We keep getting asked by people who build their own CNC routers for a decent clamp bracket to hold a round spindle motor on the Z carriage. The motors have an 80 mm h7 stainless case and get swapped or moved up and down often, usually by one person working alone. That person needs both hands on the motor while it slides, and shouldn't have to hammer it or scratch it. One ordinary hex key should do the whole job, with no more than 80 N of hand force at 100 mm. Rails and covers sit close on both sides of the carriage, so the key can only come in from the front.

In use the motor pushes along its own axis with up to 1,000 N, weight included, and sideways with up to 500 N at the bracket. It mustn't slip, even when everything has warmed up by 35 degrees. It's dry in there, with wood dust and chips. The carriage face is flat and 150 mm wide, and we have 75 mm of plain motor case to hold on to. Nothing may stand more than 110 mm off the carriage, and the motor's axis has to stay within 55 mm of it. The motor should sit parallel to the carriage within 0.1 mm over the length of the bracket. Carriages take four M6 bolts, but every builder has a different hole pattern. They all own a drill press. Keep the bracket under 0.9 kg, because the Z axis has to lift it.

Reckon on 3,000 a year, at 15 euros or less each to make, screws included. We're an aluminium foundry with a small three-axis machine shop. Apart from ingot and bar we only buy catalogue parts, nothing made to order, and milling hours are what we're shortest of.

---

**What has to hold, and what has to let go**

The bracket has two duties that pull against each other. Clamped, it must resist 1,000 N along the motor and 500 N across it, about 1,120 N together, with margin for warming. Released, it must let an 80 h7 case slide freely while nobody holds a tool. A bore of 80 H7 on that case has 0 to 0.06 mm of play, so at the tight end a merely slackened clamp may still drag. The bore has to be opened actively and stay open by itself.

**One ring, cut at the side**

A saddle with a separate cap would grip well, but it needs a second casting, two milled joint faces and screws on both sides. At 15 euros I prefer one piece with a slit.

A slit at the crown would put the clamp screws across the bracket, with their heads facing the side covers. I cut the left wall at the height of the axis instead. The screws then stand upright on a shoulder beside the bore, and the key comes from the front. The arch over the bore joins the upper jaw to the uncut right wall and serves as both hinge and return spring.

The axis stands 48 mm off the carriage, which leaves 8 mm of metal under the bore. With an 8 mm arch the height is 96 mm. The bracket is 65 mm long, inside the 75 mm of plain case.

**Grip from two M6 screws**

Two M6 x 40 socket head screws pull the jaws together. At 6.5 Nm each pulls 6.5 / (0.2 x 0.006) = 5.4 kN, for 65 N on a 100 mm key. A single M8 giving the same total would need 0.2 x 0.008 x 10,800 = 17 Nm, or 173 N on that key.

With the far wall as pivot, the screws are about twice as far out as the motor's axis, so they press on the case with about 21.6 kN. The saddle presses back equally. At a friction of 0.1 the grip is 2 x 21.6 x 0.1 = 4.3 kN. The pressure on the case is about 21,600 / (80 x 65) = 4.2 MPa.

Aluminium grows more than stainless steel: 80 x 35 x 7 millionths = 0.02 mm on the diameter. I estimate that this costs about half the grip, leaving roughly 2 kN. That has to be tested warm.

Taking up 0.06 mm of play closes the slit by 0.06 x pi = 0.2 mm. I allow 0.4 mm with stretch, so a 2.5 mm slit, a stock saw width, never shuts on a motor.

**A third screw that opens the bore**

A wedge or screwdriver in the slit would open it, but would occupy a hand and mark the faces. I put an M6 x 25 jack screw between the two pinch screws, threaded only through the upper jaw. Turned in, its tip meets the lower jaw and lifts the upper one. A lead angle of 3.4 degrees keeps it from unwinding, so both hands are free. All three screws take the same 5 mm key.

The jack's head is also its stop. Its seat lies 24.25 mm above the lower jaw, so a 25 mm screw lifts the jaw 0.75 mm and then seats. I estimate 420 N for that lift. At the right foot of the arch the bending stress is 420 x 83 / (65 x 8² / 6) = 50 MPa, before the R1 corner raises it. Left to the head alone, I estimate that the longest screw its tolerance allows would bring that corner to about 150 MPa, against a yield of about 180. Stress for a given lift rises roughly with thickness, so a 12 mm arch would pass yield there.

The pinch screws must first be backed off about two turns from tight, or their heads block the jaw. As it lifts, the jaw swings outward about 0.4 mm per mm, or 0.3 mm in all. The 7 mm clearance holes allow 0.5 mm.

A longer screw in the jack's place, such as a pinch screw put back in the wrong hole, would go on lifting until the arch cracked, and the motor could then come loose. I estimate that the arch yields at a lift of about 1.4 mm. So two M5 x 40 stop screws stand in the lower jaw, one on each side of the jack, with their heads 1 mm above their seats on the upper jaw. They end the lift at about 0.9 mm, whatever screw is fitted. With no head rubbing, 80 N on the key could drive a jack screw with about 10 kN. That is 5 kN on each stop, against a proof load of 8.2 kN for an M5 of class 8.8, and 175 MPa under its head. The user's 5 mm key doesn't fit their 4 mm sockets.

**Fitting the screws beside the bore**

The saddle is 106 mm wide at its foot, which makes the slit wall 11.7 mm thick at axis height. The pinch and jack screws stand 45 mm from the axis, the jack 20 mm from each pinch screw. That leaves 1.5 mm between a clearance hole and the bore, and at least 2.6 mm outside it. The stop screws stand midway between them, 46 mm from the axis, with 0.8 mm between the heads and 2.1 mm of metal outside their 6 mm holes.

The shoulder is 73 mm high, where the arch has curved inward enough to make room for the heads. The 11 mm spot faces still bite into the arch's foot and leave 6.2 mm of wall at the pinch screws, 5.7 mm at the jack and 7.1 mm at the stops. With the shoulder at 65 mm only about 2.6 mm would remain at the pinch screws.

The pinch threads are blind in the lower jaw, tapped 18 mm and drilled 24 mm deep. A seated screw engages over 13 mm, more than two diameters, and its tip stays about 2.8 mm above the end of the thread even with the jaw drawn in by 0.4 mm. The stop screws have threads of the same depth and also engage over 13 mm.

**Flanges for the builder to drill**

Slots would suit some hole patterns and miss others. I leave the flanges blank for the builder to drill. The base is 136 mm wide and 13 mm thick, with about 13.9 mm of flat on each side. A 10 mm M6 head sits fully on it only if the two rows of holes are about 118 to 125 mm apart. A 1,000 N push at 48 mm tips the base with 48 Nm. Two bolts at a 45 mm lever carry that with about 530 N each.

**Casting against bar and profile**

Milling from bar starts with 136 x 65 x 96 mm, or 2.3 kg. At about 5 euros a kilo, most of the budget goes before the first cut. An extruded profile would suit this constant section, but it would be made to order outside. Pressure die casting traps gas that blisters in heat treatment.

So the body is gravity die cast in A356 and treated to T6. The temper is needed under the pinch heads, where 5,400 N on a ring of 10 by 7 mm gives 135 MPa. Iron of the same shape would weigh about 2 kg.

The walls taper 1.5 degrees to leave the die, and the corners where flange, wall, shoulder and arch meet have R1. The casting is poured base upward and filled from below. Its feeders sit on the underside, where milling removes their stubs. The outside stays blasted.

**Cutting order**

Four set-ups finish the body. The base is milled first and becomes the datum, so the bore comes out parallel to it. The ends and bore follow while the ring is still closed. Seats, holes and the pinch and stop threads are cut before the saw opens the slit, so the jaw is rigid under the drill. The clearance holes run 0.5 mm past the slit's lower face, so the threads start below the sawn edge. One bore mouth gets a 1.5 mm lead-in; this end faces up on the machine.

**Putting it together**

The screws are catalogue ISO 4762, blackened, which is enough in a dry machine. The two stop screws go in first, with threadlocker. Each is run down until its head just touches, then backed off one and a quarter turns, which is 1 mm. Once the threadlocker has set, the two pinch screws follow with a drop of oil, then the jack. The bore stays dry. In use, the jack is backed off, the pinch screws are tightened in turn, and the jack is then nipped lightly onto the lower jaw so that it can't shake out.

**Check against the brief**

- Width 136 mm of 150, height 96 of 110, length 65 of 75, axis 48 of 55: met. The withdrawn jack's head reaches 86 mm, below the arch.
- Mass: met, about 0.78 kg of 0.9 with screws.
- Hand force: met, 65 N of 80.
- One key, from the front, both hands free: met by layout.
- Free sliding: to be tested. I estimate that the bore grows 0.25 mm in height but only 0.04 mm across. The shortest jack screw its tolerance allows, 24.58 mm, lifts the jaw only 0.33 mm, so the test needs that one. If the case drags, the jack's seat must go deeper.
- No scratches, and wood dust and chips: not shown; to be tested by sliding a case through a dusty bore.
- 1,000 N along and 500 N across: met cold by calculation, at 4.3 kN of grip; to be tested warm.
- Parallel within 0.1 mm: to be tested. I ask for 0.05 mm.
- Any M6 pattern: missed. Spacing along the bracket is free up to 55 mm, but the rows must be about 118 to 125 mm apart, so other carriages need new holes. Question to the buyer before release: will the builders drill and tap them? If not, an adapter plate, which the model doesn't have, has to be worked out first, with only 7 mm of axis height and 0.12 kg to spare for it.
- 15 euros: not costed. One casting, four set-ups and five stock screws serve it, and have to be priced before release. The milling time per body, times 3,000, must also be set against the shop's free hours.

Weak spots that stay open: nothing stops the pinch screws on an empty bore, and I estimate that the arch takes a set from about 1.4 turns past seating. A slit of about 1 mm would shut before that, but it isn't in the model yet, and the jack's seat would have to move with it. Overtightening can distort the motor's bearings; question to the buyer: what clamping pressure do the motors allow? A plain steel case would lose far more grip when warm and need retightening, which the instructions must say. Too long a jack screw, forced on against the stops, dents the lower jaw; a hard pad under its tip has yet to be worked out.

design.py (build123d, millimetres) builds the pieces and their assembly, and ends with product, the parts list, where each made piece names the folder of its shop programs. Its other words: bodies: what moves as one, the first standing still; joints: a tree, each at 0 in the pose drawn; stops: copies that meet at the end of a range; followers: pushed along until they touch; order: each copy with the way it comes from, and how far; show: about six seconds of the product at work; stands: false if it is held, hung or bolted down; mounted: what a wall, door or bench holds; pushed: stays until it is moved on; part_of: the larger machine; limbs: a latch, tab or flap that bends as part of its piece; yearly: how many are made in a year; spec: the ratings, loads, sizes and flows of such a product.

FILE: design.py
"""Split clamp bracket for an 80 mm spindle motor."""
from math import degrees

from build123d import *


# Body
BORE_D = 80  # ISO 286 H7, for a motor case 80 h7
LEAD_IN = 1.5  # at the rear mouth, where the motor goes in
AXIS_Z = 48
ARCH_WALL = 8
HEIGHT = AXIS_Z + BORE_D / 2 + ARCH_WALL
LENGTH = 65
BASE_W = 136  # the buyer drills the flanges to suit the carriage
BASE_T = 13  # solid, with a flat underside
SADDLE_W = 106
SHOULDER_Z = 73
DRAFT = 1.5
CORNER_R = 1
FLANGE_CHAMFER = 0.5
SLIT_W = 2.5
LOWER_JAW_Z = AXIS_Z - SLIT_W / 2

# Screws: ISO 4762 M6
THREAD_D = 6
PITCH = 1
HEAD_D = 10
HEAD_H = 6
HEAD_R = 0.8
KEY_AF = 5
KEY_DEPTH = 3.3
TIP_CHAMFER = 0.6
PINCH_L = 40
PINCH_SLACK = 1  # the heads stand one turn off their seats, which leaves the jaw free to open
JACK_L = 25  # so short that its head seats before the arch is overstrained
JACK_GAP = 8  # from the withdrawn tip to the lower jaw

# Stop screws: ISO 4762 M5, whose sockets are too small for the user's key
STOP_THREAD_D = 5
STOP_PITCH = 0.8
STOP_HEAD_D = 8.5
STOP_HEAD_H = 5
STOP_KEY_AF = 4
STOP_KEY_DEPTH = 2.5
STOP_L = 40
STOP_GAP = 1  # under the heads; ends the lift before the arch yields, whatever jack screw is fitted

# Screw holes
SCREW_X = -45
SCREW_SPACING = 20
PINCH_AT = [(SCREW_X, -SCREW_SPACING), (SCREW_X, SCREW_SPACING)]
JACK_AT = (SCREW_X, 0)
STOP_X = SCREW_X - 1  # spares the arch's foot
STOP_AT = [(STOP_X, -SCREW_SPACING / 2), (STOP_X, SCREW_SPACING / 2)]
STOP_CLEARANCE_D = 6  # for the same swing of the jaw
STOP_TAP_DRILL_D = STOP_THREAD_D - STOP_PITCH
SEAT_D = 11
SEAT_DEPTH = 1
SEAT_Z = SHOULDER_Z - SEAT_DEPTH
JACK_SEAT_DEPTH = 2  # sets the jack's stroke
JACK_SEAT_Z = SHOULDER_Z - JACK_SEAT_DEPTH
CLEARANCE_D = 7  # ISO 273 coarse, as the jaw swings 0.4 outward for each mm that it lifts
JACK_RELIEF = 3 * PITCH  # for the thread's run-out under the head
PINCH_RELIEF = 0.5  # the threads start below the sawn face
TAP_DRILL_D = THREAD_D - PITCH
THREAD_DEPTH = 18  # in the lower jaw
DRILL_DEPTH = 24  # with room for chips under the tap

# The arch is the upper jaw's hinge and spring; the strokes are taken at the screws
HINGE = Vector(0, 0, AXIS_Z) + Vector(0, 0, (BORE_D + ARCH_WALL) / 2).rotate(Axis.Y, 45)
JAW_OPEN = JACK_L - (JACK_SEAT_Z - LOWER_JAW_Z)  # with the jack's head on its seat
JAW_GRIP = 0.2  # takes up the play of the smallest case in the largest bore
JAW_SHUT = 0.4  # with a reserve for the stretch at full torque; the screws are never tightened on an empty bore
PINCH_NM = 6.5  # tightening torque


def outer_form(length):
    """The solid outer form: base, drafted walls and arch."""
    with BuildPart() as form:
        with BuildSketch(Plane.XZ) as outline:
            Rectangle(BASE_W, BASE_T, align=(Align.CENTER, Align.MIN))
            chamfer(outline.vertices().group_by(Axis.Y)[-1], FLANGE_CHAMFER)
            Trapezoid(SADDLE_W, SHOULDER_Z, 90 - DRAFT, align=(Align.CENTER, Align.MIN))
            with Locations((0, AXIS_Z)):
                Circle(BORE_D / 2 + ARCH_WALL)
            fillet(outline.vertices().filter_by_position(Axis.X, -SADDLE_W / 2, SADDLE_W / 2), CORNER_R)
        extrude(amount=length / 2, both=True)
    return form.part


def make_body():
    up, down = (Align.CENTER, Align.CENTER, Align.MIN), (Align.CENTER, Align.CENTER, Align.MAX)
    with BuildPart() as body:
        add(outer_form(LENGTH))
        # Motor bore, its lead-in, and the slit
        with BuildSketch(Plane.XZ), Locations((0, AXIS_Z)):
            Circle(BORE_D / 2)
        extrude(amount=LENGTH / 2, both=True, mode=Mode.SUBTRACT)
        chamfer(body.faces().sort_by(Axis.Y)[-1].inner_wires()[0].edges(), LEAD_IN)
        with Locations((0, 0, AXIS_Z)):
            Box(SADDLE_W / 2, LENGTH, SLIT_W, align=(Align.MAX, Align.CENTER, Align.CENTER), mode=Mode.SUBTRACT)
        # Spot faces, which run into the foot of the arch
        with Locations(*[(*at, SEAT_Z) for at in PINCH_AT + STOP_AT], (*JACK_AT, JACK_SEAT_Z)):
            Cylinder(SEAT_D / 2, HEAD_H, align=up, mode=Mode.SUBTRACT)
        # Jack screw: threaded through the upper jaw
        with Locations((*JACK_AT, JACK_SEAT_Z)):
            Cylinder(CLEARANCE_D / 2, JACK_RELIEF, align=down, mode=Mode.SUBTRACT)
            Cylinder(THREAD_D / 2, JACK_SEAT_Z - AXIS_Z, align=down, mode=Mode.SUBTRACT)
        # Pinch screws: free in the upper jaw, blind M6 threads in the lower
        with Locations(Plane.XY.offset(LOWER_JAW_Z - PINCH_RELIEF)), Locations(*PINCH_AT):
            Cylinder(CLEARANCE_D / 2, SEAT_Z - LOWER_JAW_Z + PINCH_RELIEF, align=up, mode=Mode.SUBTRACT)
        with Locations(Plane.XY.offset(LOWER_JAW_Z)), Locations(*PINCH_AT):
            Cylinder(THREAD_D / 2, THREAD_DEPTH, align=down, mode=Mode.SUBTRACT)
            Cylinder(TAP_DRILL_D / 2, DRILL_DEPTH, align=down, mode=Mode.SUBTRACT)
        # Stop screws: likewise, with M5 threads
        with Locations(Plane.XY.offset(LOWER_JAW_Z - PINCH_RELIEF)), Locations(*STOP_AT):
            Cylinder(STOP_CLEARANCE_D / 2, SEAT_Z - LOWER_JAW_Z + PINCH_RELIEF, align=up, mode=Mode.SUBTRACT)
        with Locations(Plane.XY.offset(LOWER_JAW_Z)), Locations(*STOP_AT):
            Cylinder(STOP_THREAD_D / 2, THREAD_DEPTH, align=down, mode=Mode.SUBTRACT)
            Cylinder(STOP_TAP_DRILL_D / 2, DRILL_DEPTH, align=down, mode=Mode.SUBTRACT)
    return body.part


def make_screw(length, thread_d=THREAD_D, head_d=HEAD_D, head_h=HEAD_H, key_af=KEY_AF, key_depth=KEY_DEPTH):
    with BuildPart() as screw:
        with BuildSketch():
            Circle(head_d / 2)
        extrude(amount=head_h)
        fillet(screw.edges().sort_by(Axis.Z)[-1], HEAD_R)
        with BuildSketch():
            Circle(thread_d / 2)
        extrude(amount=-length)
        chamfer(screw.edges().sort_by(Axis.Z)[0], TIP_CHAMFER)
        with BuildSketch(Plane.XY.offset(head_h)):
            RegularPolygon(key_af / 2, 6, major_radius=False)
        extrude(amount=-key_depth, mode=Mode.SUBTRACT)
    return screw.part


if __name__ == "__main__":
    pinch_screw = make_screw(PINCH_L)
    stop_screw = make_screw(STOP_L, STOP_THREAD_D, STOP_HEAD_D, STOP_HEAD_H, STOP_KEY_AF, STOP_KEY_DEPTH)
    assembly = Compound(children=[
        Location() * make_body(),  # Body-1
        *[Location((*at, SEAT_Z + PINCH_SLACK)) * pinch_screw for at in PINCH_AT],  # Pinch screw
        Location((*JACK_AT, LOWER_JAW_Z + JACK_GAP + JACK_L)) * make_screw(JACK_L),  # Jack screw-1
        *[Location((*at, SEAT_Z + STOP_GAP)) * stop_screw for at in STOP_AT],  # Stop screw
    ])

TURN = 360 / PITCH  # degrees of a screw for each mm
SWING = degrees(1 / (HINGE.X - SCREW_X))  # degrees of the jaw for each mm
JAW_UP = (JAW_OPEN + 0.1) * SWING  # the jack's tip bears on its inner edge, which adds a little; the stop screws' heads wait just beyond
SEATED, CLAMPED, TIGHT = (-(PINCH_SLACK + stroke) * TURN for stroke in (0, JAW_GRIP, JAW_SHUT))
TOUCH, SPREAD = -JACK_GAP * TURN, -(JACK_GAP + JAW_OPEN) * TURN
PINCH_OUT = (LOWER_JAW_Z - SEAT_Z - PINCH_SLACK + PINCH_L + PITCH) * TURN
JACK_OUT = (JACK_SEAT_Z - LOWER_JAW_Z - JACK_GAP + PITCH) * TURN
STOP_TURN = 360 / STOP_PITCH
STOP_HOME = -STOP_GAP * STOP_TURN  # where the gap is set from
STOP_OUT = (LOWER_JAW_Z - SEAT_Z - STOP_GAP + STOP_L + STOP_PITCH) * STOP_TURN
SCREW = {"type": "screw", "axis": [0, 0, 1], "pitch": PITCH, "comes_out": True}

product = {
    "name": "Spindle motor clamp bracket, 80 mm",
    "yearly": 3000,
    "part_of": "CNC router",
    "pieces": {
        "Body": {"folder": "body", "material": "aluminium A356", "finish": "blasted aluminium"},
        "Pinch screw": {"bought": f"ISO4762 M{THREAD_D}x{PINCH_L}", "finish": "blackened steel"},
        "Jack screw": {"bought": f"ISO4762 M{THREAD_D}x{JACK_L}", "finish": "blackened steel"},
        "Stop screw": {"bought": f"ISO4762 M{STOP_THREAD_D}x{STOP_L}", "finish": "blackened steel"},
    },
    "bodies": {"frame": ["Body-1"], "front screw": ["Pinch screw-1"], "rear screw": ["Pinch screw-2"], "jack screw": ["Jack screw-1"],
               "front stop screw": ["Stop screw-1"], "rear stop screw": ["Stop screw-2"]},
    "limbs": [{"name": "jaw", "of": "Body-1", "box": [[-BASE_W / 2, -LENGTH, AXIS_Z], [HINGE.X, LENGTH, AXIS_Z + BORE_D]],
               "at": list(HINGE), "axis": [0, 1, 0], "range": [-JAW_SHUT * SWING, JAW_UP]}],
    "joints": [
        {"name": "front pinch", **SCREW, "on": "frame", "moves": "front screw", "at": [*PINCH_AT[0], SEAT_Z], "range": [TIGHT, PINCH_OUT]},
        {"name": "rear pinch", **SCREW, "on": "frame", "moves": "rear screw", "at": [*PINCH_AT[1], SEAT_Z], "range": [TIGHT, PINCH_OUT]},
        {"name": "jack", **SCREW, "on": "jaw", "moves": "jack screw", "at": [*JACK_AT, JACK_SEAT_Z], "range": [SPREAD, JACK_OUT]},
        # Set once at assembly and held by threadlocker
        {"name": "front stop", **SCREW, "pitch": STOP_PITCH, "on": "frame", "moves": "front stop screw", "at": [*STOP_AT[0], SEAT_Z], "range": [STOP_HOME, STOP_OUT]},
        {"name": "rear stop", **SCREW, "pitch": STOP_PITCH, "on": "frame", "moves": "rear stop screw", "at": [*STOP_AT[1], SEAT_Z], "range": [STOP_HOME, STOP_OUT]},
    ],
    "followers": [
        {"joint": "jaw", "between": ["Jack screw-1", "Body-1"], "pushed": True},
        {"joint": "jaw", "between": ["jaw", "Pinch screw-1"], "pushed": True},
        {"joint": "jaw", "between": ["jaw", "Pinch screw-2"], "pushed": True},
    ],
    # The jack's head ends the opening, or the stop screws do if the jack is too long.
    # The motor case ends the closing, and the jack is then
    # run down by feel onto the lower jaw, so that it cannot shake out
    "stops": [{"joint": "jack", "at": SPREAD, "between": ["Jack screw-1", "jaw"]}],
    "order": [
        {"put": ["Body-1"]},
        {"put": ["Stop screw-1", "Stop screw-2"], "from": [0, 0, 1], "travel": STOP_L + HEIGHT - SEAT_Z},
        {"put": ["Pinch screw-1", "Pinch screw-2"], "from": [0, 0, 1], "travel": PINCH_L + HEIGHT - SEAT_Z},
        {"put": ["Jack screw-1"], "from": [0, 0, 1], "travel": JACK_L + HEIGHT - SEAT_Z},
    ],
    "show": [
        {"move": {"jack": TOUCH}, "seconds": 2},
        {"move": {"jack": SPREAD}, "seconds": 1},
        {"move": {"jack": TOUCH + 360}, "seconds": 1.2},
        {"move": {"front pinch": SEATED, "rear pinch": SEATED}, "seconds": 1},
        {"move": {"front pinch": CLAMPED, "rear pinch": CLAMPED}, "seconds": 0.8},
    ],
    "stands": False,
    "mounted": ["Body-1"],  # bolted to the Z carriage in use
    "spec": {
        "size": [BASE_W, LENGTH, HEIGHT],
        "grams": 780,
        "mates": [["Body-1", "spindle motor seat 80 H7", [0, LENGTH / 2, AXIS_Z], [0, 1, 0]]],
        # Plunge and side force come from the motor over the whole bore, not at a point
        "loads": [{"on": "Body-1", "newtons": 1000, "way": [0, 1, 0], "at": [0, 0, AXIS_Z + BORE_D / 2]},
                  {"on": "Body-1", "newtons": 500, "way": [1, 0, 0], "at": [BORE_D / 2, 0, AXIS_Z]},
                  {"joint": "front pinch", "newton_metres": PINCH_NM},
                  {"joint": "rear pinch", "newton_metres": PINCH_NM}],
    },
}
